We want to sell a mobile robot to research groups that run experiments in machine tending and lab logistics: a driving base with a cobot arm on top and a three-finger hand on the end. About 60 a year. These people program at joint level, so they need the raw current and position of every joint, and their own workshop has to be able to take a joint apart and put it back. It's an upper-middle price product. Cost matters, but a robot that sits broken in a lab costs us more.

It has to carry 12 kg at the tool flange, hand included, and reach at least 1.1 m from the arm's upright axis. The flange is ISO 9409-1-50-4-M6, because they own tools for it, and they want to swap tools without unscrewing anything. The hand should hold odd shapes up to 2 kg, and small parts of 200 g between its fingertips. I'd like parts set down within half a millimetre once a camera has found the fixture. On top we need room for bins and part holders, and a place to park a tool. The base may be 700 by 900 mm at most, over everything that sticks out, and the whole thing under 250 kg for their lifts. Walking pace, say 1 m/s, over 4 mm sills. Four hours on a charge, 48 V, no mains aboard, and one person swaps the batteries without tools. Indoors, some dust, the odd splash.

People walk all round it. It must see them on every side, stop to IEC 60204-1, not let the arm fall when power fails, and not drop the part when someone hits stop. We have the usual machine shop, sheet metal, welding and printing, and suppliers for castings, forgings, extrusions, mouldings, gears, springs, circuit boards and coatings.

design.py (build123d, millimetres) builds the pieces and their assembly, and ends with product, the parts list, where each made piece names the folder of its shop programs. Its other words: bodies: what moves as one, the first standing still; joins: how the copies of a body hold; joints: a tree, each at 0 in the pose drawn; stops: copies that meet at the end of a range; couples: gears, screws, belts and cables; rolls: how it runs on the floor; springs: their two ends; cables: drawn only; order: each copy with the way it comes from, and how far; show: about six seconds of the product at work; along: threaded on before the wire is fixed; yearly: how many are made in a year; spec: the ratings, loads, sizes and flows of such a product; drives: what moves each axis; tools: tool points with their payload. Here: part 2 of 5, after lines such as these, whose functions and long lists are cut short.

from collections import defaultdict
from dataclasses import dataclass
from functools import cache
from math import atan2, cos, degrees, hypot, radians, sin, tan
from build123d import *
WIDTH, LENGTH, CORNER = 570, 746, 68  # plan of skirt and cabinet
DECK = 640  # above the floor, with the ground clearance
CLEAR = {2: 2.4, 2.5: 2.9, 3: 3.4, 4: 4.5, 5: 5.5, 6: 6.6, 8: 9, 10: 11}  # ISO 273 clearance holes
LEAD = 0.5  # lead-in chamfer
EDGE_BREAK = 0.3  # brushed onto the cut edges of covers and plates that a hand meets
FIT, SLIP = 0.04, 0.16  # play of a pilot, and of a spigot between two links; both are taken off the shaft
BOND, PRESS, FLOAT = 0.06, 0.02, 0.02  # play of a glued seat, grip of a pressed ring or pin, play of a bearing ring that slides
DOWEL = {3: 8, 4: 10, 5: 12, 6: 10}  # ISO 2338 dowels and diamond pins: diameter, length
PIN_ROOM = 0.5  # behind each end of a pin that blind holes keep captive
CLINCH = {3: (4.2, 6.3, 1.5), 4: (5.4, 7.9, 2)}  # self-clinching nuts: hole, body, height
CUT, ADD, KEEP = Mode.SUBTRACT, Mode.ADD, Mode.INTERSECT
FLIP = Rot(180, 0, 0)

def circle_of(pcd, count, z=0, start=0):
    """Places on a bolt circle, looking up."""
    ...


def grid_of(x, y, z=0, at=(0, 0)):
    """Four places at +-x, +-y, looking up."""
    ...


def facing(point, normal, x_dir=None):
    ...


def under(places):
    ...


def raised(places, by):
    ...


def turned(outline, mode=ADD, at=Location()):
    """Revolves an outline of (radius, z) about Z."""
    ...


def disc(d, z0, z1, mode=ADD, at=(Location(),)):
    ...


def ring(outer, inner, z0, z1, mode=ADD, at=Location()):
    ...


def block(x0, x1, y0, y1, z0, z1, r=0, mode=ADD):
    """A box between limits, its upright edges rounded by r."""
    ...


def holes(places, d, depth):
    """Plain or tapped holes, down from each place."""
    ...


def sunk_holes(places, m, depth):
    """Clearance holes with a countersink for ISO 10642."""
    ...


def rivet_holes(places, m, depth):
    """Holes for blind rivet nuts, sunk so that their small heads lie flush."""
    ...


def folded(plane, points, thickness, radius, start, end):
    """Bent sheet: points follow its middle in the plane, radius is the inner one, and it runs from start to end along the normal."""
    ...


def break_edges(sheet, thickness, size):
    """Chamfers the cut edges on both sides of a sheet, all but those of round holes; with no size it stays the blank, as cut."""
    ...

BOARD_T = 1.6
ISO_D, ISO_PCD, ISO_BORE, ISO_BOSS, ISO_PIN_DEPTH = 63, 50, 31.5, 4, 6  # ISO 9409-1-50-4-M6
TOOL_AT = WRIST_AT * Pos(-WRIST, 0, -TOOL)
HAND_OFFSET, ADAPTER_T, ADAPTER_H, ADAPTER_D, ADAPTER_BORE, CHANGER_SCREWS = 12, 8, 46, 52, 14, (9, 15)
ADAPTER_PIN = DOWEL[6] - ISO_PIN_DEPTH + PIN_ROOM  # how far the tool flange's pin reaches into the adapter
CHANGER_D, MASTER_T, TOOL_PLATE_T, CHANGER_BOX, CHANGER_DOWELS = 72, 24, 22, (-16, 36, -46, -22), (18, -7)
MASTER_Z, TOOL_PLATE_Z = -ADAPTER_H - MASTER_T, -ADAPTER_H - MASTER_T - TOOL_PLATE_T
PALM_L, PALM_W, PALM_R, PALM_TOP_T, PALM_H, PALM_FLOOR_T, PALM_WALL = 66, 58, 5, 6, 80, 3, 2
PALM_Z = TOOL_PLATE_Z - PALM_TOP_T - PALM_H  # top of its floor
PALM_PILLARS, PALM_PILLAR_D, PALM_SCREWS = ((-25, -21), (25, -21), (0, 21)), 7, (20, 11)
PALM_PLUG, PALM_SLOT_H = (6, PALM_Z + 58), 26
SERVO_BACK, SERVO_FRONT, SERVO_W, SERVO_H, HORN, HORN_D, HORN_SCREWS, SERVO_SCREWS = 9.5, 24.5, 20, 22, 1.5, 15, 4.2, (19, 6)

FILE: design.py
KNUCKLE, KNUCKLE_DROP, PHALANX, CHEEK, CHEEK_R, LINK_CLEAR = 34, 17, 68, 2.5, 8.5, 13
END_FROM, END_TO, TIP_D, TIP_LEN, TIP_SKIN = 15, 27, 25, 33, 3
SIDE_ROOM = 0.12  # an actuator seats on one cheek and has this room at the other, which its screws spring in
FORK = SERVO_H / 2 + HORN + SIDE_ROOM / 2  # half the room between a fork's cheeks
# swivel's place, its heading, the bend of the finger's end, the swivel's range
FINGERS = {"thumb": ((0, -17), -90, 40, (-45, 45)), "finger 1": ((20.5, 12), 90, 50, (-100, 3)), "finger 2": ((-20.5, 12), 90, 35, (-3, 100))}
HAND_BOARD, HAND_BOARD_HOLES = (50, 30), ((-12, -10), (12, -10), (0, 9))
HAND_SOCKETS = ((0, 9), (-20.5, 7), (20.5, -7), (-20.5, -7))  # supply and bus, then one for each finger
LAMP_SOCKET = (0, -1)  # on its other side
HAND_AT = TOOL_AT * Pos(0, HAND_OFFSET, 0)


def changer_dowels(z, y=0):
    return [Pos(x * CHANGER_DOWELS[0], y + CHANGER_DOWELS[1], z) for x in (-1, 1)]


def make_hand_adapter():
    column = [Pos(0, HAND_OFFSET)]
    with BuildPart() as adapter:
        block(-32, 32, -34, HAND_OFFSET + 36, -ADAPTER_T, 0, 16)
        disc(ISO_BORE - FIT, 0, 4)
        disc(ADAPTER_D, -ADAPTER_H, -ADAPTER_T, at=column)
        for angle in (90, 270):  # flutes
            disc(14, -ADAPTER_H, -ADAPTER_T, CUT, [Pos(0, HAND_OFFSET) * p for p in circle_of(ADAPTER_D + 9, 1, 0, angle)])
        disc(ADAPTER_BORE, -ADAPTER_H, 4, CUT, [Pos(0, HAND_OFFSET - 8)])
        holes(circle_of(ISO_PCD, 4, 0, 45), CLEAR[6], ADAPTER_T)
        disc(11, -ADAPTER_H, -ADAPTER_T, CUT, circle_of(ISO_PCD, 4, 0, 45)[:2])  # for the driver
        holes(circle_of(ISO_PCD, 1, 0, 270), 6, ADAPTER_PIN + PIN_ROOM)
        holes(under(grid_of(*CHANGER_SCREWS, -ADAPTER_H, (0, HAND_OFFSET))), 4, 13)
        holes(under(changer_dowels(-ADAPTER_H, HAND_OFFSET)), 4, DOWEL[4] / 2 + 1)
    return adapter.part


def changer_half(z0, z1):
    with BuildSketch(Plane.XY.offset(z0), mode=Mode.PRIVATE) as plan:
        RegularPolygon(CHANGER_D / 2 - 2, 8, major_radius=False, rotation=22.5)
    extrude(plan.sketch, amount=z1 - z0)


def make_changer_master():
    with BuildPart() as master:
        changer_half(MASTER_Z, -ADAPTER_H)
        block(*CHANGER_BOX, MASTER_Z, MASTER_Z + 17, 2)
        block(-12, 12, 20, 42, MASTER_Z + 2, -ADAPTER_H - 3, 2)  # latch drive
        turned([(0, MASTER_Z), (8, MASTER_Z), (8, MASTER_Z - 8), (8.5, MASTER_Z - 8), (7, MASTER_Z - 12), (0, MASTER_Z - 12)])  # latch, with its balls out
        holes(grid_of(*CHANGER_SCREWS, -ADAPTER_H), CLEAR[4], MASTER_T)
        holes(changer_dowels(-ADAPTER_H), 4, DOWEL[4] / 2 + 1)
        holes(under(grid_of(*CHANGER_SCREWS, MASTER_Z)), 7.6, 6)
        holes([MASTER_PORT], 8, 8)
    return master.part


def make_changer_tool_plate():
    with BuildPart() as plate:
        changer_half(TOOL_PLATE_Z, MASTER_Z)
        block(*CHANGER_BOX, TOOL_PLATE_Z + 3, MASTER_Z, 2)
        disc(16.05, MASTER_Z - 8, MASTER_Z, CUT)
        disc(18, MASTER_Z - 13, MASTER_Z - 8, CUT)
        holes(grid_of(*PALM_SCREWS, MASTER_Z), CLEAR[4], TOOL_PLATE_T)
        holes(grid_of(*PALM_SCREWS, MASTER_Z), 7.6, 7)
        holes([TOOL_PLATE_PORT], 8, 5)
    return plate.part


MASTER_PORT = facing((0, CHANGER_BOX[2], MASTER_Z + 7), (0, -1, 0), (-1, 0, 0))
TOOL_PLATE_PORT = facing((10, CHANGER_BOX[2], MASTER_Z - 12), (0, -1, 0))
PALM_LAMPS = [facing((x, -PALM_W / 2, PALM_Z + PALM_H - 7), (0, -1, 0)) for x in (-12, 16)]
PALM_PORT = facing((PALM_PLUG[0], -PALM_W / 2, PALM_PLUG[1]), (0, -1, 0))


def swivel_at(finger):
    """The swivel's horn face, with X along the finger."""
    (x, y), heading = FINGERS[finger][:2]
    return Pos(x, y, PALM_Z - HORN) * Rot(0, 0, heading)


def swivel_servo_at(finger):
    return swivel_at(finger) * Pos(0, 0, HORN + SERVO_H / 2) * Rot(0, 0, 180)


def servo_screws(side):
    return [Pos(SERVO_SCREWS[0], y * SERVO_SCREWS[1], side * SERVO_H / 2) * (FLIP if side < 0 else Location()) for y in (-1, 1)]


def horn_screws(side):
    return [Pos(0, y * HORN_SCREWS, side * (SERVO_H / 2 + HORN)) * (FLIP if side < 0 else Location()) for y in (-1, 1)]


def palm_pillars(z):
    return [Pos(x, y, z) for x, y in PALM_PILLARS]


def hand_board_places(z):
    return [Pos(x, y, z) for x, y in HAND_BOARD_HOLES]


def make_palm_top():
    with BuildPart() as top:
        block(-PALM_L / 2, PALM_L / 2, -PALM_W / 2, PALM_W / 2, -PALM_TOP_T, 0, PALM_R)
        sunk_holes(palm_pillars(0), 3, PALM_TOP_T)
        holes(grid_of(*PALM_SCREWS), 4, PALM_TOP_T)
        holes(hand_board_places(0), 3, PALM_TOP_T)
    return top.part


def make_palm_floor():
    with BuildPart() as floor:
        block(-PALM_L / 2, PALM_L / 2, -PALM_W / 2, PALM_W / 2, PALM_Z - PALM_FLOOR_T, PALM_Z, PALM_R)
        sunk_holes(under(palm_pillars(PALM_Z - PALM_FLOOR_T)), 3, PALM_FLOOR_T)
        for finger in FINGERS:
            disc(HORN_D + 1, -2, 2, CUT, [swivel_at(finger)])
            holes(raised([swivel_servo_at(finger) * p for p in servo_screws(-1)], PALM_FLOOR_T), CLEAR[2], PALM_FLOOR_T)
    return floor.part


def make_palm_pillar():
    return make_pillar(PALM_PILLAR_D, PALM_H, 3, 11)


def make_pillar(d, length, m, depth, ends=(0, 1)):
    with BuildPart() as pillar:
        disc(d, 0, length)
        chamfer(pillar.edges().filter_by(GeomType.CIRCLE), LEAD)
        holes([(FLIP, Pos(0, 0, length))[end] for end in ends], m, depth)
    return pillar.part


def make_palm_shell():
    a, b = PALM_L / 2, PALM_W / 2
    with BuildPart() as shell:
        block(-a, a, -b, b, PALM_Z, PALM_Z + PALM_H, PALM_R)
        block(PALM_WALL - a, a - PALM_WALL, PALM_WALL - b, b - PALM_WALL, PALM_Z, PALM_Z + PALM_H, PALM_R - PALM_WALL, CUT)
        disc(13, PALM_Z + 30, PALM_Z + 60, at=palm_pillars(0))  # eyes that centre it on the pillars
        disc(PALM_PILLAR_D + 0.4, PALM_Z, PALM_Z + PALM_H, CUT, palm_pillars(0))
        for (x, y), *_ in FINGERS.values():  # the fingers' leads
            block(x - 5, x + 5, 20 * y / abs(y), 40 * y / abs(y), PALM_Z, PALM_Z + PALM_SLOT_H + 14 * (y > 0), mode=CUT)
        holes([PALM_PORT], 8.4, 4)
        holes(PALM_LAMPS, 3.4, 3)
    return shell.part


def make_hand_lamp():
    with BuildPart() as lamp:
        turned([(0, -5), (1.5, -5), (1.5, 0), (2.5, 0), (2.5, 0.6), (0.75, 1.4), (0, 1.4)])
    return lamp.part


def make_hand_board():
    with BuildPart() as board:
        block(-HAND_BOARD[0] / 2, HAND_BOARD[0] / 2, -HAND_BOARD[1] / 2, HAND_BOARD[1] / 2, 0, BOARD_T, 2)
        holes([Pos(x, -y, BOARD_T) for x, y in HAND_BOARD_HOLES], 3.2, BOARD_T)
    return board.part


def make_servo_case():
    with BuildPart() as case:
        block(-SERVO_BACK, SERVO_FRONT, -SERVO_W / 2, SERVO_W / 2, -SERVO_H / 2, SERVO_H / 2, 2.5)
        chamfer(case.edges().filter_by(Plane.XY), LEAD)
        disc(HORN_D - 1.9, -SERVO_H / 2, SERVO_H / 2, CUT)
        holes(servo_screws(1) + servo_screws(-1), 2, 5)
    return case.part


def make_servo_horn():
    r, z = HORN_D / 2, SERVO_H / 2
    with BuildPart() as horn:
        half = [(r - 1, z + 0.1), (r, z + 0.1), (r, z + HORN - LEAD), (r - LEAD, z + HORN), (0, z + HORN)]
        turned([(x, -y) for x, y in half[::-1]] + half)
        holes(horn_screws(1) + horn_screws(-1), 2, 5)
    return horn.part


ACROSS = Rot(-90, 0, 0)  # an actuator's axis along Y
SEATED = Pos(0, 0, SIDE_ROOM / 2)  # along that axis, from the middle against a cheek
KNUCKLE_AXIS = Pos(KNUCKLE, 0, -KNUCKLE_DROP)
KNUCKLE_HUB, KNUCKLE_T = 2, 3


def fork_screws():
    return raised([ACROSS * p for side in (-1, 1) for p in horn_screws(side)], CHEEK + SIDE_ROOM / 2)


def link_servos():
    return [ACROSS, Pos(PHALANX, 0, 0) * Rot(0, 180, 0) * ACROSS]


def link_screws():
    return raised([at * p for at in link_servos() for side in (-1, 1) for p in servo_screws(side)], CHEEK + SIDE_ROOM / 2)


def make_knuckle():
    half, low = FORK + CHEEK, -KNUCKLE_HUB - KNUCKLE_T
    with BuildPart() as knuckle:
        with BuildSketch(Plane.XZ):
            Polygon((11, -KNUCKLE_HUB), (11, -12), (KNUCKLE - 4.5, -KNUCKLE_DROP - 7), (KNUCKLE + 3, -KNUCKLE_DROP + 7.5), (23, -KNUCKLE_HUB), align=None)
            with Locations((KNUCKLE, -KNUCKLE_DROP)):
                Circle(CHEEK_R)
            make_hull()
        extrude(amount=half, both=True)
        block(0, 60, -FORK, FORK, -40, low, mode=CUT)
        block(20, 60, -FORK, FORK, -40, 0, 4.5, CUT)
        with BuildSketch(Plane.XY.offset(low)):
            Circle(9)
            Polygon((-4, -8), (11, -half), (11, half), (-4, 8), align=None)
        extrude(amount=KNUCKLE_T)
        disc(HORN_D - 1, low, 0)
        holes([Pos(0, y * HORN_SCREWS, 0) for y in (-1, 1)], CLEAR[2], -low)
        holes([KNUCKLE_AXIS * p for p in fork_screws()], CLEAR[2], CHEEK)
    return knuckle.part


def make_finger_link():
    half = (SERVO_H + SIDE_ROOM) / 2
    with BuildPart() as link:
        block(LINK_CLEAR, PHALANX - LINK_CLEAR, -half - CHEEK, half + CHEEK, -SERVO_W / 2, SERVO_W / 2 + 2.2, 1)
        block(0, PHALANX, -half, half, -SERVO_W, SERVO_W / 2 + 0.2, mode=CUT)
        holes([Pos(PHALANX / 2, 0, SERVO_W)], 7, SERVO_W)  # the lead
        holes(link_screws(), CLEAR[2], CHEEK + 0.1)
    return link.part


def make_finger_end():
    with BuildPart() as end:
        with BuildSketch(Plane.XZ):
            Circle(CHEEK_R)
            with Locations(((END_FROM + END_TO) / 2, 0)):
                Rectangle(END_TO - END_FROM, TIP_D - 3)
            make_hull()
        extrude(amount=FORK + CHEEK, both=True)
        block(-CHEEK_R, END_FROM, -FORK, FORK, -TIP_D, TIP_D, mode=CUT)
        sunk_holes([facing((END_FROM, 0, 0), (-1, 0, 0))], 4, END_TO - END_FROM)
        holes(fork_screws(), CLEAR[2], CHEEK)
    return end.part


def bullet(r, mode=ADD):
    straight = TIP_LEN - TIP_D / 2
    with BuildSketch(Plane.XZ, mode=Mode.PRIVATE) as section:
        with BuildLine():
            Polyline((0, straight + r), (0, 0), (r, 0), (r, straight))
            CenterArc((0, straight), r, 0, 90)
        make_face()
    revolve(section.sketch, Axis.Z, mode=mode)


def make_tip_core():
    with BuildPart() as core:
        bullet(TIP_D / 2 - TIP_SKIN)
        holes([FLIP], 4, 13)
    return core.part


def make_tip_skin():
    with BuildPart() as skin:
        bullet(TIP_D / 2)
        bullet(TIP_D / 2 - TIP_SKIN - 0.4, CUT)  # stretched 4 % over its core
    return skin.part


# ================================================================ driving base
SHEET, SEAM_Y, SEAM, PLATE_GAP = 1.5, 291, 0.6, 0.5  # covers; where end covers meet side panels; the gap there, and that round the plates
HALF_W, HALF_L = WIDTH / 2, LENGTH / 2
CORNER_AT = (HALF_W - CORNER, HALF_L - CORNER)
SKIRT_LOW, SKIRT_TOP, SKIRT_SCREWS = 54, 178, (182, 67)
TUB_T, TUB_R, TUB_HALF, TUB_FLOOR, TUB_WALL, SHELF_Z, TUB_HEM, HEM_HALF = 5, 6, 250, 32, 203, 100, 56, 215
TOP_T, PILLARS, PILLAR_D, POST_D, LOOM_HOLE, LOOM_AT = 6, (95, 245), 25, 30, 56, (0, -18)
TOP_Z = SKIRT_TOP - TOP_T
CASTORS, CASTOR_SWEEP = (212, 292), 68
WHEEL_D, WHEEL_W, RIM_D, TRACK, WHEEL_PCD, WHEEL_WEB, OUTPUT_D = 150, 40, 126, 450, 30, 8, 44
CARRIER_X, CARRIER_T, CARRIER_L, CARRIER_H, ROD_Y, ROD_D, ROD_COLLAR, TRAVEL = 168, 30, 144, 70, 55, 12, 15, 8
MOTOR_SQUARE, MOTOR_LEN, MOTOR_NOSE, MOTOR_SCREWS = 60, 158, 50, 23.5
BUSH, BUSH_FLANGE, CLAMP, CLAMP_SCREWS = (16, 20), (22, 2), (36, 60, 36), (11.5, 10)  # CARRIER_H is over the bushes' flanges
WHEEL_FROM = TRACK / 2 - WHEEL_W / 2 - CARRIER_X
CARRIER_TOP = WHEEL_D / 2 + CARRIER_H / 2
# Each wheel bears 340 N: enough grip for 1.8 m/s2, and parked for 87 N m about J1, which therefore starts and stops the stretched arm at 2 rad/s2 at most.
# The robot drives with the arm drawn in. Parked, a clamp locks each carrier on a rod, so that the springs can't heel the base:
# 216 kg then stand on a half track of 212 with 450 N m, or 395 with the castors trailing inward, against the 270 N m of the loaded arm at full reach. With the clamps open it would be 305 N m.
SPRING_D, SPRING_WIRE, SPRING_COILS, SPRING_FREE = 22.5, 2.5, 9, 87
BATTERY, BATTERY_Y, BATTERY_SCREWS, BATTERY_EAR, BATTERY_PLUG = (430, 120, 104), 137, (228, 45), 3, (30, 48)  # its plugs lie behind the left door, its handle behind the right one
SLIDE, SLIDE_SCREWS = (480, 20, 25), 120  # the packs slide out level, over the bumper
BATTERY_Z = TUB_FLOOR + SLIDE[2]
RAIL_Z, RAIL_T, RAIL_PROUD, RAIL_INNER, HANGERS, RAIL_POSTS, HANGER_D = 41, 6, 3, (255, 333, 45), (270, 235), (95, 342), 14
RAIL_TOP = RAIL_Z + RAIL_T
BUMPER_D, BUMPER_PROUD = 20, 15
LATCH_Y, LATCH_Z, LATCH_FACE, LATCH_BODY, PAWL = 120, 85, (25, 42), (20, 36), 4
KEEPER, KEEPER_T, KEEPER_R, KEEPER_SCREWS = (44, 68, 29), 2, 6.5, (13, 21)  # width, height and foot
LENS_H, LENS_FROM, LENS_TO, SKIRT_LENS_Z, CABINET_LENS_Z = 18, 10, 85, 70, 556
CHARGE_Z, CHARGE_SCREWS, CHARGE_LEAD_AT, LEAD_HOLE = 72, 62, (0, 310), 20


def plan_outline(inset):
    RectangleRounded(WIDTH - 2 * inset, LENGTH - 2 * inset, CORNER - inset)


def rod_places(z):
    return grid_of(CARRIER_X + CARRIER_T / 2, ROD_Y, z)


def clamp_rod_places(z):
    return [Pos(side * (CARRIER_X - CLAMP[2] / 2), side * ROD_Y, z) for side in (-1, 1)]


def castor_at(x, y):
    return Pos(x * CASTORS[0], y * CASTORS[1], SHELF_Z) * Rot(0, 0, -90)


def castor_screws():
    return [castor_at(x, y) * p * FLIP for x in (-1, 1) for y in (-1, 1) for p in grid_of(CASTOR_HX / 2, CASTOR_HY / 2, -CASTOR_PT)]


def battery_screws():
    return [p for y in (-1, 1) for p in grid_of(*BATTERY_SCREWS, BATTERY_Z + BATTERY_EAR, (0, y * BATTERY_Y))]


def slide_places():
    return [Pos(0, y * BATTERY_Y + k * BATTERY_SCREWS[1], TUB_FLOOR) for y in (-1, 1) for k in (-1, 1)]


def slide_screws():
    return [Pos(x * SLIDE_SCREWS, 0) for x in (-1, 1)]


def on_front(x, z, proud=0):
    """A place on the front face: X to the right, Y up, Z out."""
    return facing((x, -HALF_L - proud, z), (0, -1, 0), (1, 0, 0))


def on_side(y, z, proud=0):
    return facing((HALF_W + proud, y, z), (1, 0, 0), (0, 1, 0))


HALF_TURN = Rot(0, 0, 180)
BOTH = (Location(), HALF_TURN)


def skirt_screws():
    return [on_front(x * SKIRT_SCREWS[0], SKIRT_SCREWS[1]) for x in (-1, 1)]


def charge_screws():
    return [on_front(x * CHARGE_SCREWS, CHARGE_Z) for x in (-1, 1)]


def make_tub(edge=EDGE_BREAK):
    mid, hem = TUB_T / 2, HALF_L - SHEET - TUB_T / 2
    half = [(TUB_WALL + mid, TUB_FLOOR - mid), (TUB_WALL + mid, SHELF_Z + mid), (hem, SHELF_Z + mid), (hem, TUB_HEM)]
    with BuildPart() as tub:
        folded(Plane.YZ, [(-y, z) for y, z in half[::-1]] + half, TUB_T, TUB_R, -TUB_HALF, TUB_HALF)
        for x in (-1, 1):  # the wheels
            block(x * (TRACK - WHEEL_W - 10) / 2, x * HALF_W, -74, 74, 0, TUB_FLOOR + 1, 8, CUT)
            for y in (-1, 1):  # the skirt's corners
                block(x * HEM_HALF, x * HALF_W, y * (CASTORS[1] + 48), y * LENGTH, 0, SKIRT_TOP, 4, CUT)
        break_edges(tub, TUB_T, edge)
        holes(rod_places(TUB_FLOOR) + clamp_rod_places(TUB_FLOOR) + grid_of(*RAIL_POSTS, SHELF_Z + TUB_T), CLEAR[6], TUB_T)
        holes([at * p for at in slide_places() for p in slide_screws()], CLEAR[5], TUB_T)
        holes(grid_of(*PILLARS, SHELF_Z + TUB_T), CLEAR[10], TUB_T)
        holes(castor_screws(), CLEAR[8], TUB_T + CASTOR_PT)
        holes([turn * p for turn in BOTH for p in skirt_screws()], 3, TUB_T + SHEET)
        holes([HALF_TURN * p for p in charge_screws()], 4, TUB_T + SHEET)
        holes([HALF_TURN * on_front(0, CHARGE_Z)], 12, TUB_T + SHEET)
        holes([Pos(*CHARGE_LEAD_AT, SHELF_Z + TUB_T)], LEAD_HOLE, TUB_T)  # the charging lead
    return tub.part


def make_top_plate(edge=EDGE_BREAK):
    with BuildPart() as plate:
        with BuildSketch(Plane.XY.offset(TOP_Z)):
            plan_outline(SHEET + PLATE_GAP)
        extrude(amount=TOP_T)
        break_edges(plate, TOP_T, edge)
        holes(grid_of(*PILLARS, SKIRT_TOP), CLEAR[10], TOP_T)
        holes(rod_places(SKIRT_TOP) + clamp_rod_places(SKIRT_TOP), CLEAR[6], TOP_T)
        holes([Pos(*LOOM_AT, SKIRT_TOP)], LOOM_HOLE, TOP_T)
    return plate.part


def make_base_pillar():
    return make_pillar(PILLAR_D, TOP_Z - SHELF_Z - TUB_T, 10, 26)


def make_cabinet_post():
    with BuildPart() as post:
        ring(POST_D, CLEAR[10], 0, FLOOR_Z - SKIRT_TOP)
        chamfer(post.edges().filter_by(GeomType.CIRCLE).group_by(SortBy.RADIUS)[-1], LEAD)
    return post.part


def make_hanger():
    return make_pillar(HANGER_D, TOP_Z - RAIL_TOP, 6, 18, ends=(0,))


def make_rail_post():
    return make_pillar(HANGER_D, SHELF_Z - RAIL_TOP, 6, 18)


def make_grommet(hole, thickness):
    with BuildPart() as grommet:
        r = hole / 2
        turned([(r - 3, -2), (r + 0.6, -2), (r + 0.6, 0), (r, 0), (r, thickness), (r + 4, thickness), (r + 4, thickness + 2), (r - 3, thickness + 2)])
    return grommet.part


def make_guide_rod():
    length, stop, r = TOP_Z - TUB_FLOOR, CARRIER_TOP + TRAVEL - TUB_FLOOR, ROD_D / 2 - 0.02
    with BuildPart() as rod:
        turned([(0, 0), (r - LEAD, 0), (r, LEAD), (r, stop), (ROD_COLLAR / 2, stop), (ROD_COLLAR / 2, length - LEAD), (ROD_COLLAR / 2 - LEAD, length), (0, length)])
        holes([FLIP, Pos(0, 0, length)], 6, 17)
    return rod.part


def carrier_at(side):
    """The carrier's inner face on the axle: Y up, Z outward."""
    return facing((side * CARRIER_X, 0, WHEEL_D / 2), (side, 0, 0), (0, side, 0))


def carrier_bores(end):
    return [facing((x * ROD_Y, end * CARRIER_H / 2, CARRIER_T / 2), (0, end, 0)) for x in (-1, 1)]


def clamp_screws(z):
    return under(grid_of(*CLAMP_SCREWS, z, (ROD_Y, 0)))


def make_carrier():
    half, r = CARRIER_H / 2 - BUSH_FLANGE[1], MOTOR_NOSE / 2
    with BuildPart() as carrier:
        block(-CARRIER_L / 2, CARRIER_L / 2, -half, half, 0, CARRIER_T, 3)
        turned([(0, 0), (r + LEAD, 0), (r, LEAD), (r, CARRIER_T), (0, CARRIER_T)], CUT)
        holes(grid_of(MOTOR_SCREWS, MOTOR_SCREWS, CARRIER_T), CLEAR[5], CARRIER_T)
        holes(carrier_bores(1), BUSH[0], CARRIER_H)
        holes(clamp_screws(0), 4, 12)
    return carrier.part


def make_guide_bush():
    r, bore, (flange, thick) = BUSH[0] / 2 + PRESS, ROD_D / 2 + 0.01, BUSH_FLANGE
    with BuildPart() as bush:
        turned([(bore + LEAD, 0), (flange / 2, 0), (flange / 2, -thick), (r, -thick), (r, LEAD - BUSH[1]), (r - LEAD, -BUSH[1]), (bore + LEAD, -BUSH[1]), (bore, LEAD - BUSH[1]), (bore, -LEAD)])
    return bush.part


def make_rod_clamp():
    """Springs close its wedges, and the wheel brake's current opens them; drawn open, in one piece"""
    width, height, depth = CLAMP
    with BuildPart() as clamp:
        block(ROD_Y - width / 2, ROD_Y + width / 2, -height / 2, height / 2, -depth, 0, 3)
        holes([facing((ROD_Y, height / 2, -depth / 2), (0, 1, 0))], ROD_D + 0.2, height)
        holes(clamp_screws(-depth), CLEAR[4], depth)
    return clamp.part


def make_wheel_motor():
    a = MOTOR_SQUARE / 2
    with BuildPart() as motor:
        block(-a, a, -a, a, -48, 0, 4)  # planetary gearbox
        block(1 - a, a - 1, 1 - a, a - 1, -130, -48, 9)  # motor and brake
        disc(MOTOR_SQUARE - 8, -MOTOR_LEN, -130)  # encoder
        block(-10, 10, 20, a + 6, -126, -104, 2)  # plug
        disc(MOTOR_NOSE - FIT, 0, CARRIER_T + 3)
        chamfer(motor.edges().group_by(Axis.Z)[-1], 1)
        disc(OUTPUT_D + 0.2, 5, CARRIER_T + 3, CUT)
        holes(grid_of(MOTOR_SCREWS, MOTOR_SCREWS), 5, 12)
    return motor.part


def make_wheel_motor_output():
    with BuildPart() as output:
        disc(OUTPUT_D - FIT, 5.1, WHEEL_FROM + 2)
        chamfer(output.edges().group_by(Axis.Z)[-1], LEAD)
        holes(circle_of(WHEEL_PCD, 6, WHEEL_FROM + 2), 6, 14)
    return output.part


def make_wheel_hub():
    r, web = RIM_D / 2, 2 + WHEEL_WEB
    with BuildPart() as hub:
        turned([(8, 2), (OUTPUT_D / 2, 2), (OUTPUT_D / 2, LEAD), (OUTPUT_D / 2 + LEAD, 0), (r - 1, 0), (r, 1), (r, WHEEL_W - 1), (r - 1, WHEEL_W), (r - 6, WHEEL_W), (r - 8, web), (8, web)])
        holes(circle_of(WHEEL_PCD, 6, web), CLEAR[6], web)
    return hub.part


def make_tyre():
    with BuildPart() as tyre:
        ring(WHEEL_D, RIM_D + 0.1, 0, WHEEL_W)
        fillet(tyre.edges().filter_by(GeomType.CIRCLE).group_by(SortBy.RADIUS)[-1], 4)
    return tyre.part


CASTOR_D = 75  # wheel diameter
CASTOR_W = 32  # tread width
CASTOR_H = 100  # total height, floor to plate top
CASTOR_PL = 90  # plate length
CASTOR_PW = 75  # plate width
CASTOR_PT = 4  # plate thickness
CASTOR_HX = 70  # bolt holes apart, along the plate's length
CASTOR_HY = 55  # bolt holes apart, along its width
CASTOR_HOLE = 9  # bolt hole
CASTOR_OFF = 25  # axle behind the swivel axis
CASTOR_HUB = 34  # hub length, between the fork's legs
CASTOR_AXLE = 10  # axle bolt
CASTOR_T = 3.5  # fork sheet thickness
CASTOR_RACE = 54  # diameter of the swivel bearing
CASTOR_RH = 10  # height of the swivel bearing


def make_castor_plate():
    with BuildPart() as plate:
        with Locations((0, 0, -CASTOR_PT / 2)):
            Box(CASTOR_PL, CASTOR_PW, CASTOR_PT)
        fillet(plate.edges().filter_by(Axis.Z), 2.5 * CASTOR_PT)
        with GridLocations(CASTOR_HX, CASTOR_HY, 2, 2):
            Hole(CASTOR_HOLE / 2)
        with Locations((0, 0, -CASTOR_PT)):  # upper ball race
            Cone(0.36 * CASTOR_RACE, 0.46 * CASTOR_RACE, 0.45 * CASTOR_RH, rotation=(180, 0, 0), align=(Align.CENTER, Align.CENTER, Align.MIN))
        floor = CASTOR_PT + CASTOR_RH + CASTOR_T
        with Locations((0, 0, -floor / 2 - 0.2)):  # king pin, riveted under the fork
            Cylinder(CASTOR_AXLE / 2 + 1, floor + 0.4 - CASTOR_PT)
        with Locations((0, 0, -floor - 0.2)):
            Cone(0.8 * CASTOR_AXLE + 1, 0.6 * CASTOR_AXLE, 0.3 * CASTOR_AXLE, rotation=(180, 0, 0), align=(Align.CENTER, Align.CENTER, Align.MIN))
        Cylinder(0.8 * CASTOR_AXLE, CASTOR_PT, mode=Mode.SUBTRACT)  # the pin's head lies sunk in the plate
    return plate.part


def make_castor_fork():
    top, axle = -CASTOR_PT - CASTOR_RH, CASTOR_D / 2 - CASTOR_H
    with BuildPart() as fork:
        with BuildSketch(Plane.YZ):  # bent sheet: a crown and two legs
            with Locations((0, top - CASTOR_H)):
                RectangleRounded(CASTOR_HUB + 2 * CASTOR_T, 2 * CASTOR_H, 2.5 * CASTOR_T)
                RectangleRounded(CASTOR_HUB, 2 * CASTOR_H - 2 * CASTOR_T, 1.5 * CASTOR_T, mode=Mode.SUBTRACT)
        extrude(amount=2 * CASTOR_D, both=True)
        with BuildSketch(Plane.XZ):  # outline from the side
            with Locations((-CASTOR_OFF, axle)):
                Circle(1.3 * CASTOR_AXLE)
            with Locations((0, top - CASTOR_RH / 2)):
                Rectangle(CASTOR_RACE, CASTOR_RH)
            make_hull()
        extrude(amount=CASTOR_D, both=True, mode=Mode.INTERSECT)
        with Locations((0, 0, top)):  # lower ball race
            Cone(CASTOR_RACE / 2, 0.46 * CASTOR_RACE, 0.5 * CASTOR_RH, align=(Align.CENTER, Align.CENTER, Align.MIN))
        with Locations((0, 0, top)):
            Cylinder(CASTOR_AXLE / 2 + 1.1, 3 * CASTOR_RH, mode=Mode.SUBTRACT)
        with Locations(Location((-CASTOR_OFF, 0, axle), (90, 0, 0))):
            Cylinder(CASTOR_AXLE / 2, CASTOR_HUB + 2 * CASTOR_T + 1.6 * CASTOR_AXLE)
        for side in (-1, 1):  # bolt head and nut
            with BuildSketch(Plane((-CASTOR_OFF, side * (CASTOR_HUB / 2 + CASTOR_T), axle), (1, 0, 0), (0, side, 0))):
                RegularPolygon(0.8 * CASTOR_AXLE, 6, major_radius=False)
            extrude(amount=0.65 * CASTOR_AXLE)
    return fork.part


def make_castor_wheel():
    with BuildPart() as wheel:
        with Locations(Location((-CASTOR_OFF, 0, CASTOR_D / 2 - CASTOR_H), (90, 0, 0))):
            Cylinder(CASTOR_D / 2, CASTOR_W)
        fillet(wheel.edges().filter_by(GeomType.CIRCLE), 0.16 * CASTOR_W)
        for side in (-1, 1):
            with Locations(Location((-CASTOR_OFF, side * CASTOR_W / 2, CASTOR_D / 2 - CASTOR_H), (90, 0, 0))):
                Cylinder(0.38 * CASTOR_D, 0.06 * CASTOR_W, mode=Mode.SUBTRACT)  # the rim lies in from the tread
                Cylinder(0.33 * CASTOR_D, 0.6 * CASTOR_W, mode=Mode.SUBTRACT)
        with Locations(Location((-CASTOR_OFF, 0, CASTOR_D / 2 - CASTOR_H), (90, 0, 0))):
            Cylinder(0.9 * CASTOR_AXLE + 2, CASTOR_HUB - 0.4)
            Cylinder(CASTOR_AXLE / 2 + 0.1, 2 * CASTOR_HUB, mode=Mode.SUBTRACT)
    return wheel.part


def make_battery():
    length, width, height = BATTERY
    keel = BATTERY_SCREWS[1] - SLIDE[1] / 2 - 0.5
    with BuildPart() as battery:
        block(-length / 2, length / 2, -width / 2, width / 2, 0, height, 5)
        block(-BATTERY_SCREWS[0] - 8, BATTERY_SCREWS[0] + 8, 6 - width / 2, width / 2 - 6, 0, BATTERY_EAR, 3)
        block(-length / 2, length / 2, -keel, keel, -2, 0, 20)  # it guides the pack between the slides
        block(-length / 2 - BATTERY_PLUG[0], -length / 2, -24, 24, BATTERY_PLUG[1] - 28, BATTERY_PLUG[1])  # power, data and charge plugs
        block(length / 2 - 10, length / 2 + 44, 5 - width / 2, width / 2 - 5, height - 34, height - 22, 10)  # handle
        block(length / 2, length / 2 + 34, 13 - width / 2, width / 2 - 13, height - 34, height - 22, 4, CUT)
        holes(grid_of(*BATTERY_SCREWS, BATTERY_EAR), CLEAR[5], BATTERY_EAR)
    return battery.part


def make_battery_slide():
    length, width, height = SLIDE
    with BuildPart() as slide:
        block(-length / 2, length / 2, -width / 2, width / 2, 0, height)
        holes(under(slide_screws()), 5, 16)
        holes([Pos(x * BATTERY_SCREWS[0], 0, height) for x in (-1, 1)], 5, 12)
    return slide.part


def keeper_places():
    return [turn * on_side(y, RAIL_TOP) for turn in BOTH for y in (-LATCH_Y, LATCH_Y)]


def keeper_screws():
    return [facing((x * KEEPER_SCREWS[0], KEEPER_T, -KEEPER_SCREWS[1]), (0, 1, 0)) for x in (-1, 1)]


def make_bumper_rail(edge=EDGE_BREAK):
    with BuildPart() as rail:
        with BuildSketch(Plane.XY.offset(RAIL_Z)):
            plan_outline(-RAIL_PROUD)
            RectangleRounded(2 * RAIL_INNER[0], 2 * RAIL_INNER[1], RAIL_INNER[2], mode=CUT)
            with Locations(*grid_of(*CASTORS)):
                Circle(CASTOR_SWEEP, mode=CUT)
        extrude(amount=RAIL_T)
        break_edges(rail, RAIL_T, edge)
        holes(grid_of(*HANGERS, RAIL_TOP) + grid_of(*RAIL_POSTS, RAIL_TOP), CLEAR[6], RAIL_T)
        holes([at * p for at in keeper_places() for p in keeper_screws()], 4, KEEPER_T + RAIL_T)
    return rail.part


def end_path(inset):
    x, y = HALF_W - inset, HALF_L - inset
    return [(-x, -SEAM_Y - SEAM / 2), (-x, -y), (x, -y), (x, -SEAM_Y - SEAM / 2)]


def make_bumper(end):
    """Safety edge, bent round an end or straight along a side; its groove grips the rail."""
    out, z = BUMPER_PROUD - BUMPER_D / 2, RAIL_Z + RAIL_T / 2
    with BuildPart() as bumper:
        with BuildLine(Plane.XY.offset(z)) as path:
            FilletPolyline(*end_path(-out), radius=CORNER + out) if end else Line((HALF_W + out, SEAM / 2 - SEAM_Y), (HALF_W + out, SEAM_Y - SEAM / 2))
        start = path.wire() @ 0
        with BuildSketch(Plane(start, x_dir=(start.X, 0, 0), z_dir=(0, 1, 0))):
            Circle(BUMPER_D / 2)
            with Locations((RAIL_PROUD - out - 10, 0)):
                Rectangle(20, RAIL_T, mode=CUT)
        sweep(path=path.wire())
    return bumper.part


def make_keeper():
    """The door lies on its face and hangs by the latch in its window; two thumb screws free it to let a battery out."""
    (width, height, foot), mid, level = KEEPER, KEEPER_T / 2, LATCH_Z - RAIL_TOP
    a, b = LATCH_BODY[0] / 2 + 1.5, LATCH_BODY[1] / 2 + 0.3
    with BuildPart() as keeper:
        folded(Plane.YZ, [(mid, -foot), (mid, -SHEET - mid), (height, -SHEET - mid)], KEEPER_T, KEEPER_R, -width / 2, width / 2)
        block(-a, a, level - b, level + b, -SHEET - KEEPER_T, 0, 1, CUT)
        holes(keeper_screws(), CLEAR[4], KEEPER_T)
    return keeper.part


def corner_arc(r0, r1, a0, a1, z0, z1, mode=ADD, at=Location()):
    """Part of a ring about Z, between two angles."""
    section = Face(Wire.make_polygon([(r0, 0, z0), (r1, 0, z0), (r1, 0, z1), (r0, 0, z1)]))
    add(at * Rot(0, 0, a0) * Solid.revolve(section, a1 - a0, Axis.Z), mode=mode)


def lens_places(z):
    """The two front corners; angles run from the side toward the front."""
    return [Pos(CORNER_AT[0], -CORNER_AT[1], z) * FLIP, Pos(-CORNER_AT[0], -CORNER_AT[1], z) * HALF_TURN]


def end_shell(z0, z1, lens_z):
    folded(Plane.XY, end_path(SHEET / 2), SHEET, CORNER - SHEET, z0, z1)
    for at in lens_places(lens_z):
        corner_arc(CORNER - 5, CORNER + 5, LENS_FROM, LENS_TO, -LENS_H / 2, LENS_H / 2, CUT, at)


def make_skirt_end(rear, edge=EDGE_BREAK):
    with BuildPart() as skirt:
        end_shell(SKIRT_LOW, SKIRT_TOP, SKIRT_LENS_Z)
        break_edges(skirt, SHEET, edge)
        holes(skirt_screws(), CLEAR[3], SHEET)
        if rear:
            holes(charge_screws(), CLEAR[4], SHEET)
            holes([on_front(0, CHARGE_Z)], 12, SHEET)
    return skirt.part


def make_lens():
    inner = CORNER - SHEET - 0.19  # room for the glue
    with BuildPart() as lens:
        corner_arc(inner, CORNER, LENS_FROM + 1.2, LENS_TO - 1.2, 0.35 - LENS_H / 2, LENS_H / 2 - 0.35)
        corner_arc(inner - 2, inner, LENS_FROM - 4, LENS_TO + 3, -LENS_H / 2 - 4, LENS_H / 2 + 4)
    return lens.part

def make_light_strip():
    inner = CORNER - SHEET - 2.3
    with BuildPart() as strip:
        corner_arc(inner - 2.5, inner, LENS_FROM, LENS_TO - 5, -5, 5)
    return strip.part


def make_skirt_door(edge=EDGE_BREAK):
    with BuildPart() as door:
        block(SEAM / 2 - SEAM_Y, SEAM_Y - SEAM / 2, SKIRT_LOW, SKIRT_TOP, -SHEET, 0)
        break_edges(door, SHEET, edge)
        for x in (-LATCH_Y, LATCH_Y):
            block(x - LATCH_BODY[0] / 2 - 0.1, x + LATCH_BODY[0] / 2 + 0.1, LATCH_Z - LATCH_BODY[1] / 2 - 0.1, LATCH_Z + LATCH_BODY[1] / 2 + 0.1, -SHEET, 0, mode=CUT)
    return door.part


def make_latch():
    a, b, grip = LATCH_BODY[0] / 2, LATCH_BODY[1] / 2, -SHEET - KEEPER_T - 0.3
    with BuildPart() as latch:
        block(-LATCH_FACE[0] / 2, LATCH_FACE[0] / 2, -LATCH_FACE[1] / 2, LATCH_FACE[1] / 2, 0, 1.8, 1.5)
        with BuildSketch(Plane.YZ):
            Polygon((-b, 0), (-b, -2), (2.5 - b, -12), (b, -12), (b, 0), align=None)
        extrude(amount=a, both=True)
        block(2 - a, a - 2, 2, b - 3, -4, 2, 1, CUT)  # finger pocket
        disc(9, 1, 2, CUT, [Pos(0, -9)])  # key plug
        with BuildSketch(Plane.XZ):  # barbs behind the door
            Polygon((-a - 0.5, -SHEET), (-a, -6), (a, -6), (a + 0.5, -SHEET), align=None)
        extrude(amount=6, both=True)
        with BuildSketch(Plane.YZ):  # sprung pawl, drawn shot and in one with its case
            Polygon((b, -12), (b + PAWL, grip - 2), (b + PAWL, grip - 1), (b + 1.5, grip - 0.8), (b, grip), align=None)
        extrude(amount=6, both=True)
    return latch.part


def make_charge_block():
    with BuildPart() as base:
        block(-70, 70, -13, 13, 0, 6, 4)
        holes([Pos(x * CHARGE_SCREWS, 0, 6) for x in (-1, 1)], CLEAR[4], 6)
    return base.part


def make_charge_plate():
    with BuildPart() as plate:
        block(-22, 22, -10, 10, 0, 3, 3)
    return plate.part


# ================================================================ cabinet
CABINET_LOW, FLOOR_Z, FLOOR_T, DECK_T = 237, 252, 5, 4
FLOOR_TOP, FRAME_TOP = FLOOR_Z + FLOOR_T, DECK - DECK_T
BOX, SLIM, DEEP, BOX_WALL, BOX_R = 30, 20, 50, 2, 3  # steel tube: 30 x 30, 30 x 20 and 30 x 50
FRAME_X, FRAME_Y, END_X, END_Y = HALF_W - SHEET - BOX / 2, 288, 204, HALF_L - SHEET - BOX / 2
TOP_SCREW_Z, MID_SCREW_Z, LEG_SCREW_Z, PANEL_SCREW_Y, LEG_SCREW_Y, FRONT_SCREW_X, LINTEL_Z = 628, 511, 450, 280, 296, 170, 528
BAR_Z, BAR_H, BAR_T, BAR_PITCH = 411, 25, 10, 140
SPEAKER_Y, SPEAKER_Z, SPEAKER_D, SPEAKER_HOLE, SPEAKER_PCD = 199, 465, 82, 62, 72
SIDE_LOCK_Z, HATCH_LOCKS, LOCK_D, LOCK_FLATS, LOCK_LEN, TONGUE_REACH, TONGUE_T = 377, (130, 502), 16, 13.5, SHEET + BOX + 0.5, 32, 3
HATCH_W, HATCH_LOW, HATCH_HIGH, HATCH_GAP, SCREEN, SCREEN_Z, SCREEN_STUDS = 397, 276, 525, 0.6, (256, 128), 400, (140, 56)
STOP_AT, GUARD_D, GUARD_HOLE, GUARD_DEPTH, KEY_DEPTH, GUARD_FLOOR, GUARD_KEY = (-111, 576), 76, 64, 12, 28, 3, 5  # the stop button stands out of its guard, but not past the bumpers
WINDOW_AT, WINDOW, GRILLE_AT, GRILLE, GRILLE_T, GRILLE_SCREWS = (2, 585), (70, 20), (120, 576), 62, 14, 24
FANS, FAN, FAN_T, FAN_SCREWS, INLET_Z, KEY_AT = (90, 455), 80, 25, 35.75, 325, (110, 576)  # the key stands in a well, behind the line of the safety edge
FAN_GUARD_T, GUARD_RINGS = 1, (14, 22, 30, 38)  # a finger guard on each fan's inner face
LANYARD_X, EYE_T, EYE_LEN = 160, 0.8, 14  # two wire lanyards catch the hatch
MAST_AT, MAST_HOLE = (17, 352), 10
ARM_PLATE_T, ARM_PLATE_BOLT, ARM_HOLE = 20, 48, 44
RIB, RIB_Y = (560, 8, 25), 262  # across the floor, from the posts out to the uprights
CROSS_TOP = FRAME_TOP - ARM_PLATE_T
SCANNER, SCANNER_FOOT, SCANNER_BODY, SCANNER_HEAD, SCANNER_SCREWS, SCANNER_AT = 84, 4, 26, 40, 28, (-213, -299)
SCANNER_SIDE = (24, 18)


def deck_side_screws(z=DECK):
    return [Pos(FRAME_X, y, z) for y in (-262, -90, 90, 262)]


def deck_end_screws(z=DECK):
    return [Pos(x, -END_Y, z) for x in (-190, -60, 60, 190)]


def panel_screws():
    return [on_side(y, z) for y in (-PANEL_SCREW_Y, 0, PANEL_SCREW_Y) for z in (TOP_SCREW_Z, MID_SCREW_Z)]


def bar_screws():
    return [on_side(k * BAR_PITCH, BAR_Z) for k in range(-2, 3)]


def leg_screws():
    return [turn * on_side(y * LEG_SCREW_Y, z) for turn, y in zip(BOTH, (-1, 1)) for z in (TOP_SCREW_Z, LEG_SCREW_Z)]


def face_screws():
    return [on_front(x * FRONT_SCREW_X, z) for x in (-1, 1) for z in (TOP_SCREW_Z, LINTEL_Z + 3)]


SLEEVE_D = 14  # welded in the arm beams and tapped for the arm plate's screws


def lanyard_screws():
    return [on_front(x * LANYARD_X, LINTEL_Z, -SHEET - BOX) * FLIP for x in (-1, 1)]


def arm_plate_bolts(z):
    return grid_of(ARM_PLATE_BOLT, FRAME_Y / 2, z, (0, FRAME_Y / 2))


@dataclass(frozen=True)
class Member:
    """A length of steel tube along its own Z, and where its copies lie."""
    w: float
    h: float
    length: float
    places: tuple


def along_x(y, z, length):
    return facing((-length / 2, y, z), (1, 0, 0), (0, 1, 0))


def along_y(x, y, z):
    return facing((x, y, z), (0, 1, 0), (1, 0, 0))


def both_ways(*places):
    return tuple(turn * p for turn in BOTH for p in places)


UPRIGHT, SPAN = FRAME_TOP - BOX - FLOOR_TOP, 2 * FRAME_X - BOX
FRAME = {
    "Upright left": Member(BOX, BOX, UPRIGHT, both_ways(Pos(FRAME_X, -FRAME_Y, FLOOR_TOP))),
    "Upright middle": Member(BOX, BOX, UPRIGHT, both_ways(Pos(FRAME_X, 0, FLOOR_TOP))),
    "Upright right": Member(BOX, BOX, UPRIGHT, both_ways(Pos(FRAME_X, FRAME_Y, FLOOR_TOP))),
    "Side rail": Member(BOX, BOX, FRAME_Y - BOX, both_ways(along_y(FRAME_X, BOX / 2, BAR_Z), along_y(FRAME_X, -BOX / 2, BAR_Z) * FLIP)),
    "Top rail": Member(BOX, BOX, 2 * FRAME_Y + BOX, both_ways(along_y(FRAME_X, -FRAME_Y - BOX / 2, FRAME_TOP - BOX / 2))),
    "Arm beam": Member(BOX, DEEP, SPAN, tuple(along_x(y, CROSS_TOP - DEEP / 2, SPAN) for y in (0, FRAME_Y))),
    "Deck beam": Member(BOX, BOX, SPAN, (along_x(-FRAME_Y, FRAME_TOP - BOX / 2, SPAN),)),
    "End post": Member(SLIM, BOX, FRAME_TOP - SLIM - FLOOR_TOP, tuple(grid_of(END_X, END_Y, FLOOR_TOP))),
    "Lintel": Member(BOX, SLIM, 2 * END_X - SLIM, both_ways(along_x(-END_Y, LINTEL_Z, 2 * END_X - SLIM))),
    "End rail": Member(BOX, SLIM, 2 * END_X + SLIM, both_ways(along_x(-END_Y, FRAME_TOP - SLIM / 2, 2 * END_X + SLIM))),
}


FRAME_NUTS = {3: raised(both_ways(*panel_screws(), *leg_screws(), *face_screws()), -SHEET) + list(both_ways(*lanyard_screws())),
              4: raised(both_ways(*bar_screws()), -SHEET) + raised(both_ways(*deck_side_screws(), *deck_end_screws()), -DECK_T)}


def on_member(member, at, places):
    """Those places that lie on the copy of a member at "at", in its own frame."""
    within = lambda p: abs(p.X) < member.w / 2 + 1 and abs(p.Y) < member.h / 2 + 1 and 0 < p.Z < member.length
    return [p for p in (at.inverse() * q for q in places) if within(p.position)]


def make_floor_rib():
    with BuildPart() as rib:
        block(-RIB[0] / 2, RIB[0] / 2, -RIB[1] / 2, RIB[1] / 2, 0, RIB[2])
    return rib.part


def make_member(name):
    member = FRAME[name]
    here = lambda places: on_member(member, member.places[0], places)
    with BuildPart() as tube:
        with BuildSketch():
            RectangleRounded(member.w, member.h, BOX_R)
            RectangleRounded(member.w - 2 * BOX_WALL, member.h - 2 * BOX_WALL, BOX_R - BOX_WALL, mode=CUT)
        extrude(amount=member.length)
        for m, places in FRAME_NUTS.items():
            rivet_holes(here(places), m, BOX_WALL)
        if name == "Arm beam":
            holes(here(arm_plate_bolts(CROSS_TOP)), CLEAR[8], BOX_WALL)
            holes(here(under(arm_plate_bolts(CROSS_TOP - DEEP))), SLEEVE_D + 0.5, BOX_WALL)
        if name == "End rail":  # the antenna's lead
            holes(here(both_ways(Pos(*MAST_AT, FRAME_TOP))), MAST_HOLE, SLIM)
        if name not in ("Top rail", "End rail"):  # vent for welding
            holes([facing((0, -member.h / 2, member.length / 2 + 20), (0, -1, 0))], 3.4, BOX_WALL)
    return tube.part


def make_beam_sleeve():
    return make_pillar(SLEEVE_D, DEEP - BOX_WALL + 2, 8, 26, ends=(0,))


# bought equipment on the floor: what it is, length, width, height, grams, place, turn
EQUIPMENT = {
    "Arm controller": ("cobot controller, 22 to 60 V DC, 1500 W, with its own 24 V input for logic and tool, two-channel stop inputs and a two-channel output for the folded arm", 350, 200, 230, 14000, [(0, 135, 0)]),
    "Wheel driver": ("servo driver 48 V, 15 A, 45 A peak, CAN, with 24 V logic input, safe torque off and a brake output that it cuts too", 130, 44, 120, 650, [(-222, 135, 90), (222, 135, 90)]),
    "Converter 24 V": ("DC converter 48 V to 24 V, 350 W", 160, 76, 44, 800, [(-145, -58, 0)]),
    "Converter 12 V": ("DC converter 48 V to 12 V, 150 W", 110, 76, 40, 500, [(135, -58, 0)]),
    "Computer": ("fanless navigation computer with inertial sensor, 12 V 60 W", 170, 110, 66, 2100, [(-145, -165, 0)]),
    "Safety controller": ("safety controller 24 V 6 W, two channels, with delayed outputs", 90, 100, 80, 450, [(20, -165, 0)]),
    "Contactor": ("DC contactor 48 V 100 A, coil 24 V 4 W", 56, 50, 66, 430, [(135, -135, 0), (135, -200, 0)]),
    "Main contactor": ("DC contactor 48 V 100 A, coil 48 V 4 W, with a 2 A fuse for the coil", 56, 50, 66, 430, [(135, -312, 0)]),
    "Signal module": ("CAN output module, 8 x 24 V 0.5 A", 70, 56, 40, 160, [(-120, -312, 0)]),
    "Breaker": ("DC circuit breaker 40 A, slow", 70, 36, 76, 280, [(218, -165, 90)]),
    "Fuse block": ("fuse block 58 V with four blade fuses: 20, 20, 10 and 5 A", 68, 36, 40, 110, [(228, -66, 90)]),
    "Router": ("wireless router 12 V 8 W, with antenna socket", 110, 64, 34, 350, [(-40, 310, 0)]),
}
EAR, EAR_T, POWER_BOARD, POWER_BOARD_AT = 12, 2, (110, 64), (0, -300)
POWER_SOCKETS = ((-30, 24), *[(-35 + 14 * k, -24) for k in range(6)])  # the inlet and six outlets


def device_places(name):
    return [Pos(x, y, FLOOR_TOP) * Rot(0, 0, turn) for x, y, turn in EQUIPMENT[name][5]]


def device_screws(name):
    length, width = EQUIPMENT[name][1:3]
    return [Pos(x * (length + EAR) / 2, y * (width / 2 - 12), EAR_T) for x in (-1, 1) for y in ((-1, 1) if width > 90 else (0,))]


def make_device(name):
    length, width, height = EQUIPMENT[name][1:4]
    with BuildPart() as device:
        block(-length / 2 - EAR, length / 2 + EAR, -width / 2, width / 2, 0, EAR_T, 3)
        block(-length / 2, length / 2, -width / 2, width / 2, EAR_T, height, 3)
        block(-length / 2 + 6, length / 2 - 6, 3 - width / 2, 15 - width / 2, height - 6, height, 1, CUT)  # sockets
        for k in range(int((width - 24) // 14)):  # cooling slots
            block(10 - length / 2, length / 2 - 10, width / 2 - 12 - 14 * k, width / 2 - 6 - 14 * k, height - 3, height, mode=CUT)
        holes(device_screws(name), CLEAR[4], EAR_T)
    return device.part


def power_board_places(z):
    return grid_of(POWER_BOARD[0] / 2 - 5, POWER_BOARD[1] / 2 - 5, z)


def make_power_board():
    with BuildPart() as board:
        block(-POWER_BOARD[0] / 2, POWER_BOARD[0] / 2, -POWER_BOARD[1] / 2, POWER_BOARD[1] / 2, 0, BOARD_T, 2)
        holes(power_board_places(BOARD_T), 3.2, BOARD_T)
    return board.part


def scanner_screws(z):
    return [turn * p for turn in BOTH for p in grid_of(SCANNER_SCREWS, SCANNER_SCREWS, z, SCANNER_AT)]


def make_floor(edge=EDGE_BREAK):
    with BuildPart() as floor:
        with BuildSketch(Plane.XY.offset(FLOOR_Z)):
            plan_outline(SHEET + PLATE_GAP)
        extrude(amount=FLOOR_T)
        break_edges(floor, FLOOR_T, edge)
        holes(grid_of(*PILLARS, FLOOR_TOP), CLEAR[10], FLOOR_T)
        holes([Pos(*LOOM_AT, FLOOR_TOP)], LOOM_HOLE, FLOOR_T)
        holes(scanner_screws(FLOOR_TOP), CLEAR[4], FLOOR_T)
        holes([turn * Pos(*SCANNER_AT, FLOOR_TOP) for turn in BOTH], 18, FLOOR_T)
        holes([at * p for name in EQUIPMENT for at in device_places(name) for p in device_screws(name)], 4, FLOOR_T + EAR_T)
        holes([Pos(*POWER_BOARD_AT) * p for p in power_board_places(FLOOR_TOP)], CLEAR[3], FLOOR_T)
    return floor.part


def scanner_side_screws(angles):
    return [Rot(0, 0, a) * facing((SCANNER / 2, y * SCANNER_SIDE[0], SCANNER_SIDE[1]), (1, 0, 0)) for a in angles for y in (-1, 1)]


def make_scanner_foot():
    with BuildPart() as foot:
        block(-SCANNER / 2, SCANNER / 2, -SCANNER / 2, SCANNER / 2, 0, SCANNER_FOOT, 8)
        holes(grid_of(SCANNER_SCREWS, SCANNER_SCREWS, SCANNER_FOOT), CLEAR[4], SCANNER_FOOT)
    return foot.part


def make_scanner():
    top = SCANNER_BODY + SCANNER_HEAD
    with BuildPart() as scanner:
        block(-SCANNER / 2, SCANNER / 2, -SCANNER / 2, SCANNER / 2, SCANNER_FOOT, SCANNER_BODY, 8)
        turned([(0, SCANNER_BODY), (28, SCANNER_BODY), (28, SCANNER_BODY + 5), (25, SCANNER_BODY + 6), (33, top - 3), (33, top), (0, top)])
        holes(under(grid_of(SCANNER_SCREWS, SCANNER_SCREWS, SCANNER_FOOT)), 4, 9)
        holes(scanner_side_screws((0, 90, 180)), 3, 8)
    return scanner.part


def grille_screws():
    return [on_front(GRILLE_AT[0] + k * GRILLE_SCREWS, GRILLE_AT[1] + k * GRILLE_SCREWS) for k in (-1, 1)]


def fan_screws():
    return [on_front(x * FANS[0], FANS[1]) * p for x in (-1, 1) for p in grid_of(FAN_SCREWS, FAN_SCREWS)]


def make_end_cover(rear, edge=EDGE_BREAK):
    with BuildPart() as cover:
        end_shell(CABINET_LOW, DECK, CABINET_LENS_Z)
        holes(leg_screws() + face_screws(), CLEAR[3], SHEET)
        with BuildSketch(Plane(on_front(0, 0))):
            if rear:
                with Locations(*[(x * FANS[0], z) for x in (-1, 1) for z in (FANS[1], INLET_Z)]):
                    with GridLocations(0, 10, 1, 6):
                        SlotOverall(58, 6)
            else:
                with Locations((0, (HATCH_LOW + HATCH_HIGH) / 2)):
                    Rectangle(HATCH_W, HATCH_HIGH - HATCH_LOW)
                with Locations(WINDOW_AT):
                    SlotOverall(*WINDOW)
                with Locations(GRILLE_AT):
                    Circle(7)
        extrude(amount=-SHEET, mode=CUT)
        break_edges(cover, SHEET, edge)
        with BuildSketch(Plane(on_front(*(KEY_AT if rear else STOP_AT)))):  # the guard's barbs catch behind a square edge
            Circle(GUARD_HOLE / 2)
            Rectangle(GUARD_KEY + 0.6, GUARD_HOLE + 5)
        extrude(amount=-SHEET, mode=CUT)
        holes(fan_screws() if rear else grille_screws(), CLEAR[4 if rear else 3], SHEET)
    return cover.part


def speaker_screws():
    return circle_of(SPEAKER_PCD, 4)


def lock_holes(spots):
    """With two flats, so that the barrel doesn't turn with the key."""
    with BuildSketch(mode=Mode.PRIVATE) as hole:
        Circle(LOCK_D / 2 + 0.15)
        Rectangle(LOCK_FLATS + 0.3, 2 * LOCK_D, mode=KEEP)
    for spot in spots:
        extrude(Pos(*spot) * hole.sketch, amount=-SHEET, mode=CUT)


def make_side_panel(edge=EDGE_BREAK):
    """Upper panel and lower service door are one sheet, which comes off with its screws out and its two locks open"""
    own = on_side(0, 0).inverse()
    with BuildPart() as panel:
        block(SEAM / 2 - SEAM_Y, SEAM_Y - SEAM / 2, CABINET_LOW, DECK, -SHEET, 0)
        break_edges(panel, SHEET, edge)
        holes([own * p for p in panel_screws()], CLEAR[3], SHEET)
        holes([own * p for p in bar_screws()], CLEAR[4], SHEET)
        for x in (-SPEAKER_Y, SPEAKER_Y):
            holes([Pos(x, SPEAKER_Z)], SPEAKER_HOLE, SHEET)
            holes([Pos(x, SPEAKER_Z) * p for p in speaker_screws()], CLINCH[3][0], SHEET)
            lock_holes([(x, SIDE_LOCK_Z)])
    return panel.part


def make_side_bar():
    with BuildPart() as bar:
        block(-SEAM_Y, SEAM_Y, -BAR_H / 2, BAR_H / 2, 0, BAR_T)
        sunk_holes([Pos(k * BAR_PITCH, 0, BAR_T) for k in range(-2, 3)], 4, BAR_T)
    return bar.part


def make_speaker():
    r = SPEAKER_HOLE / 2 - 0.5
    with BuildPart() as speaker:
        turned([(0, -30), (16, -30), (16, -21), (r, -5), (r, 0), (SPEAKER_D / 2, 0), (SPEAKER_D / 2, 2), (SPEAKER_D / 2 - 1, 3), (r, 3), (5, -16), (0, -15)])
        holes(raised(speaker_screws(), 3), CLEAR[3], 3)
    return speaker.part


def make_lock():
    """The key turns its plug and the tongue by 90 degrees; drawn locked, with the plug in one with the barrel"""
    with BuildPart() as lock:
        disc(LOCK_D, -LOCK_LEN, 0)
        block(-LOCK_FLATS / 2, LOCK_FLATS / 2, -LOCK_D, LOCK_D, -LOCK_LEN, 0, mode=KEEP)
        turned([(0, 0), (11, 0), (11, 2), (9, 7), (5, 7), (5, 5.5), (0, 5.5)])
        block(-0.8, 0.8, -3.5, 3.5, 0, 6, mode=CUT)
        block(-3.5, 3.5, -3.5, 3.5, -LOCK_LEN - TONGUE_T + 0.2, -LOCK_LEN)
        holes([Pos(0, 0, -LOCK_LEN - TONGUE_T) * FLIP], 4, 10)
    return lock.part


def make_tongue():
    with BuildPart() as tongue:
        with BuildSketch():
            with Locations((0, TONGUE_REACH / 2 - 4)):
                RectangleRounded(16, TONGUE_REACH + 8, 5)
            Rectangle(7.2, 7.2, mode=CUT)
        extrude(amount=TONGUE_T)
    return tongue.part


def make_hatch(edge=EDGE_BREAK):
    a = HATCH_W / 2 - HATCH_GAP
    with BuildPart() as hatch:
        block(-a, a, HATCH_LOW + HATCH_GAP, HATCH_HIGH - HATCH_GAP, -SHEET, 0, 1)
        block(-SCREEN[0] / 2 - 0.3, SCREEN[0] / 2 + 0.3, SCREEN_Z - SCREEN[1] / 2 - 0.3, SCREEN_Z + SCREEN[1] / 2 + 0.3, -SHEET, 0, mode=CUT)
        break_edges(hatch, SHEET, edge)
        lock_holes([(x * HATCH_LOCKS[0], HATCH_LOCKS[1]) for x in (-1, 1)])
    return hatch.part


def make_hatch_hook():
    """Spot-welded behind the hatch; it stands behind the cover's edge."""
    with BuildPart() as hook:
        block(-150, 150, HATCH_LOW - 6, HATCH_LOW + 20, -2 * SHEET, -SHEET, 2)
    return hook.part


def make_screen():
    a, b = SCREEN[0] / 2, SCREEN[1] / 2
    with BuildPart() as screen:
        block(-a, a, -b, b, -SHEET, 0)
        block(-a - 20, a + 20, -b - 6, b + 6, -SHEET - 2, -SHEET, 3)
        block(-a, a, -b, b, -28, -SHEET - 2, 4)
        holes(grid_of(*SCREEN_STUDS, -SHEET), 5, 2)
    return screen.part


def make_weld_stud():
    with BuildPart() as stud:
        turned([(0, 0), (2.25, 0), (2.25, 0.8), (1.5, 0.8), (1.5, 8), (0, 8)])
    return stud.part


def make_lanyard_eye():
    """Swaged on the lanyard, which leaves along X."""
    with BuildPart() as eye:
        block(-4, EYE_LEN, -4, 4, 0, EYE_T, 3.5)
        block(6, EYE_LEN, -1.8, 1.8, 0, 3.6)
        holes([Pos(0, 0, EYE_T)], 3.2, EYE_T)
    return eye.part


def make_stop_guard(depth=GUARD_DEPTH):
    """A well for a 22 mm operator to IEC 60947-5-1."""
    r, back = GUARD_HOLE / 2 - 0.25, -depth - GUARD_FLOOR
    with BuildPart() as guard:
        turned([(22.3 / 2, back), (r - 5, back), (r - 0.6, -6), (GUARD_HOLE / 2 + 0.75, -SHEET - 0.3), (r, -SHEET - 0.3), (r, 0), (GUARD_D / 2, 0), (GUARD_D / 2, 1.5), (GUARD_D / 2 - 1.5, 3),
                (r - 1, 3), (r - 2, 1), (r - 2.4, -6), (r - 6.7, -depth), (22.3 / 2, -depth)])
        for y in (-1, 1):  # keys, against the twist that releases the button
            block(-GUARD_KEY / 2, GUARD_KEY / 2, y * (r - 0.5), y * (GUARD_HOLE / 2 + 2), -SHEET - 0.3, 0)
    return guard.part


def make_panel_switch(high):
    """22 mm operator with its contacts; the panel's face is z = 0."""
    with BuildPart() as switch:
        turned([(0, -40), (10, -40), (10, -14), (11, -14), (11, 0), (14.5, 0), (14.5, high), (5.1, high), (5.1, 0), (0, 0)])
    return switch.part


def make_stop_button():
    with BuildPart() as button:
        turned([(0, 4), (5, 4), (5, 12), (17, 12), (17, 18), (13, 21), (0, 22)])
    return button.part


def make_switch_key():
    with BuildPart() as key:
        disc(10, 0.1, 8)
        block(-1, 1, -9, 9, 8.2, 24)
        disc(2, 7, 9)
    return key.part


def make_data_window():
    """Optical data link, its dark window 0.5 proud of the cover."""
    with BuildPart() as link:
        with BuildSketch(Plane.XY.offset(-SHEET)):
            SlotOverall(WINDOW[0] - 0.3, WINDOW[1] - 0.3)
        extrude(amount=SHEET + 0.5)
        block(-42, 42, -16, 16, -20, -SHEET, 3)
    return link.part


def make_grille():
    a = GRILLE / 2
    with BuildPart() as grille:
        block(-a, a, -a, a, 0, GRILLE_T, 4)
        disc(44, 0, GRILLE_T - 5, CUT)
        with BuildSketch(Plane.XY.offset(GRILLE_T)):
            with Locations(Rot(0, 0, -45)):
                with GridLocations(10, 0, 8, 1):
                    Rectangle(5, 2 * GRILLE)
        extrude(amount=-3, mode=CUT)
        holes([Rot(0, 0, -45) * Pos(x, y, GRILLE_T) for x in (-15, -5, 5, 15) for y in (-8, 8)], 3, 6)  # for the sound
        holes(under([Pos(k * GRILLE_SCREWS, k * GRILLE_SCREWS) for k in (-1, 1)]), 2.3, 9)
    return grille.part


def make_buzzer():
    with BuildPart() as buzzer:
        disc(40, 0, 8)
        chamfer(buzzer.edges().group_by(Axis.Z)[-1], 1)
        disc(4, 6, 8, CUT)
    return buzzer.part
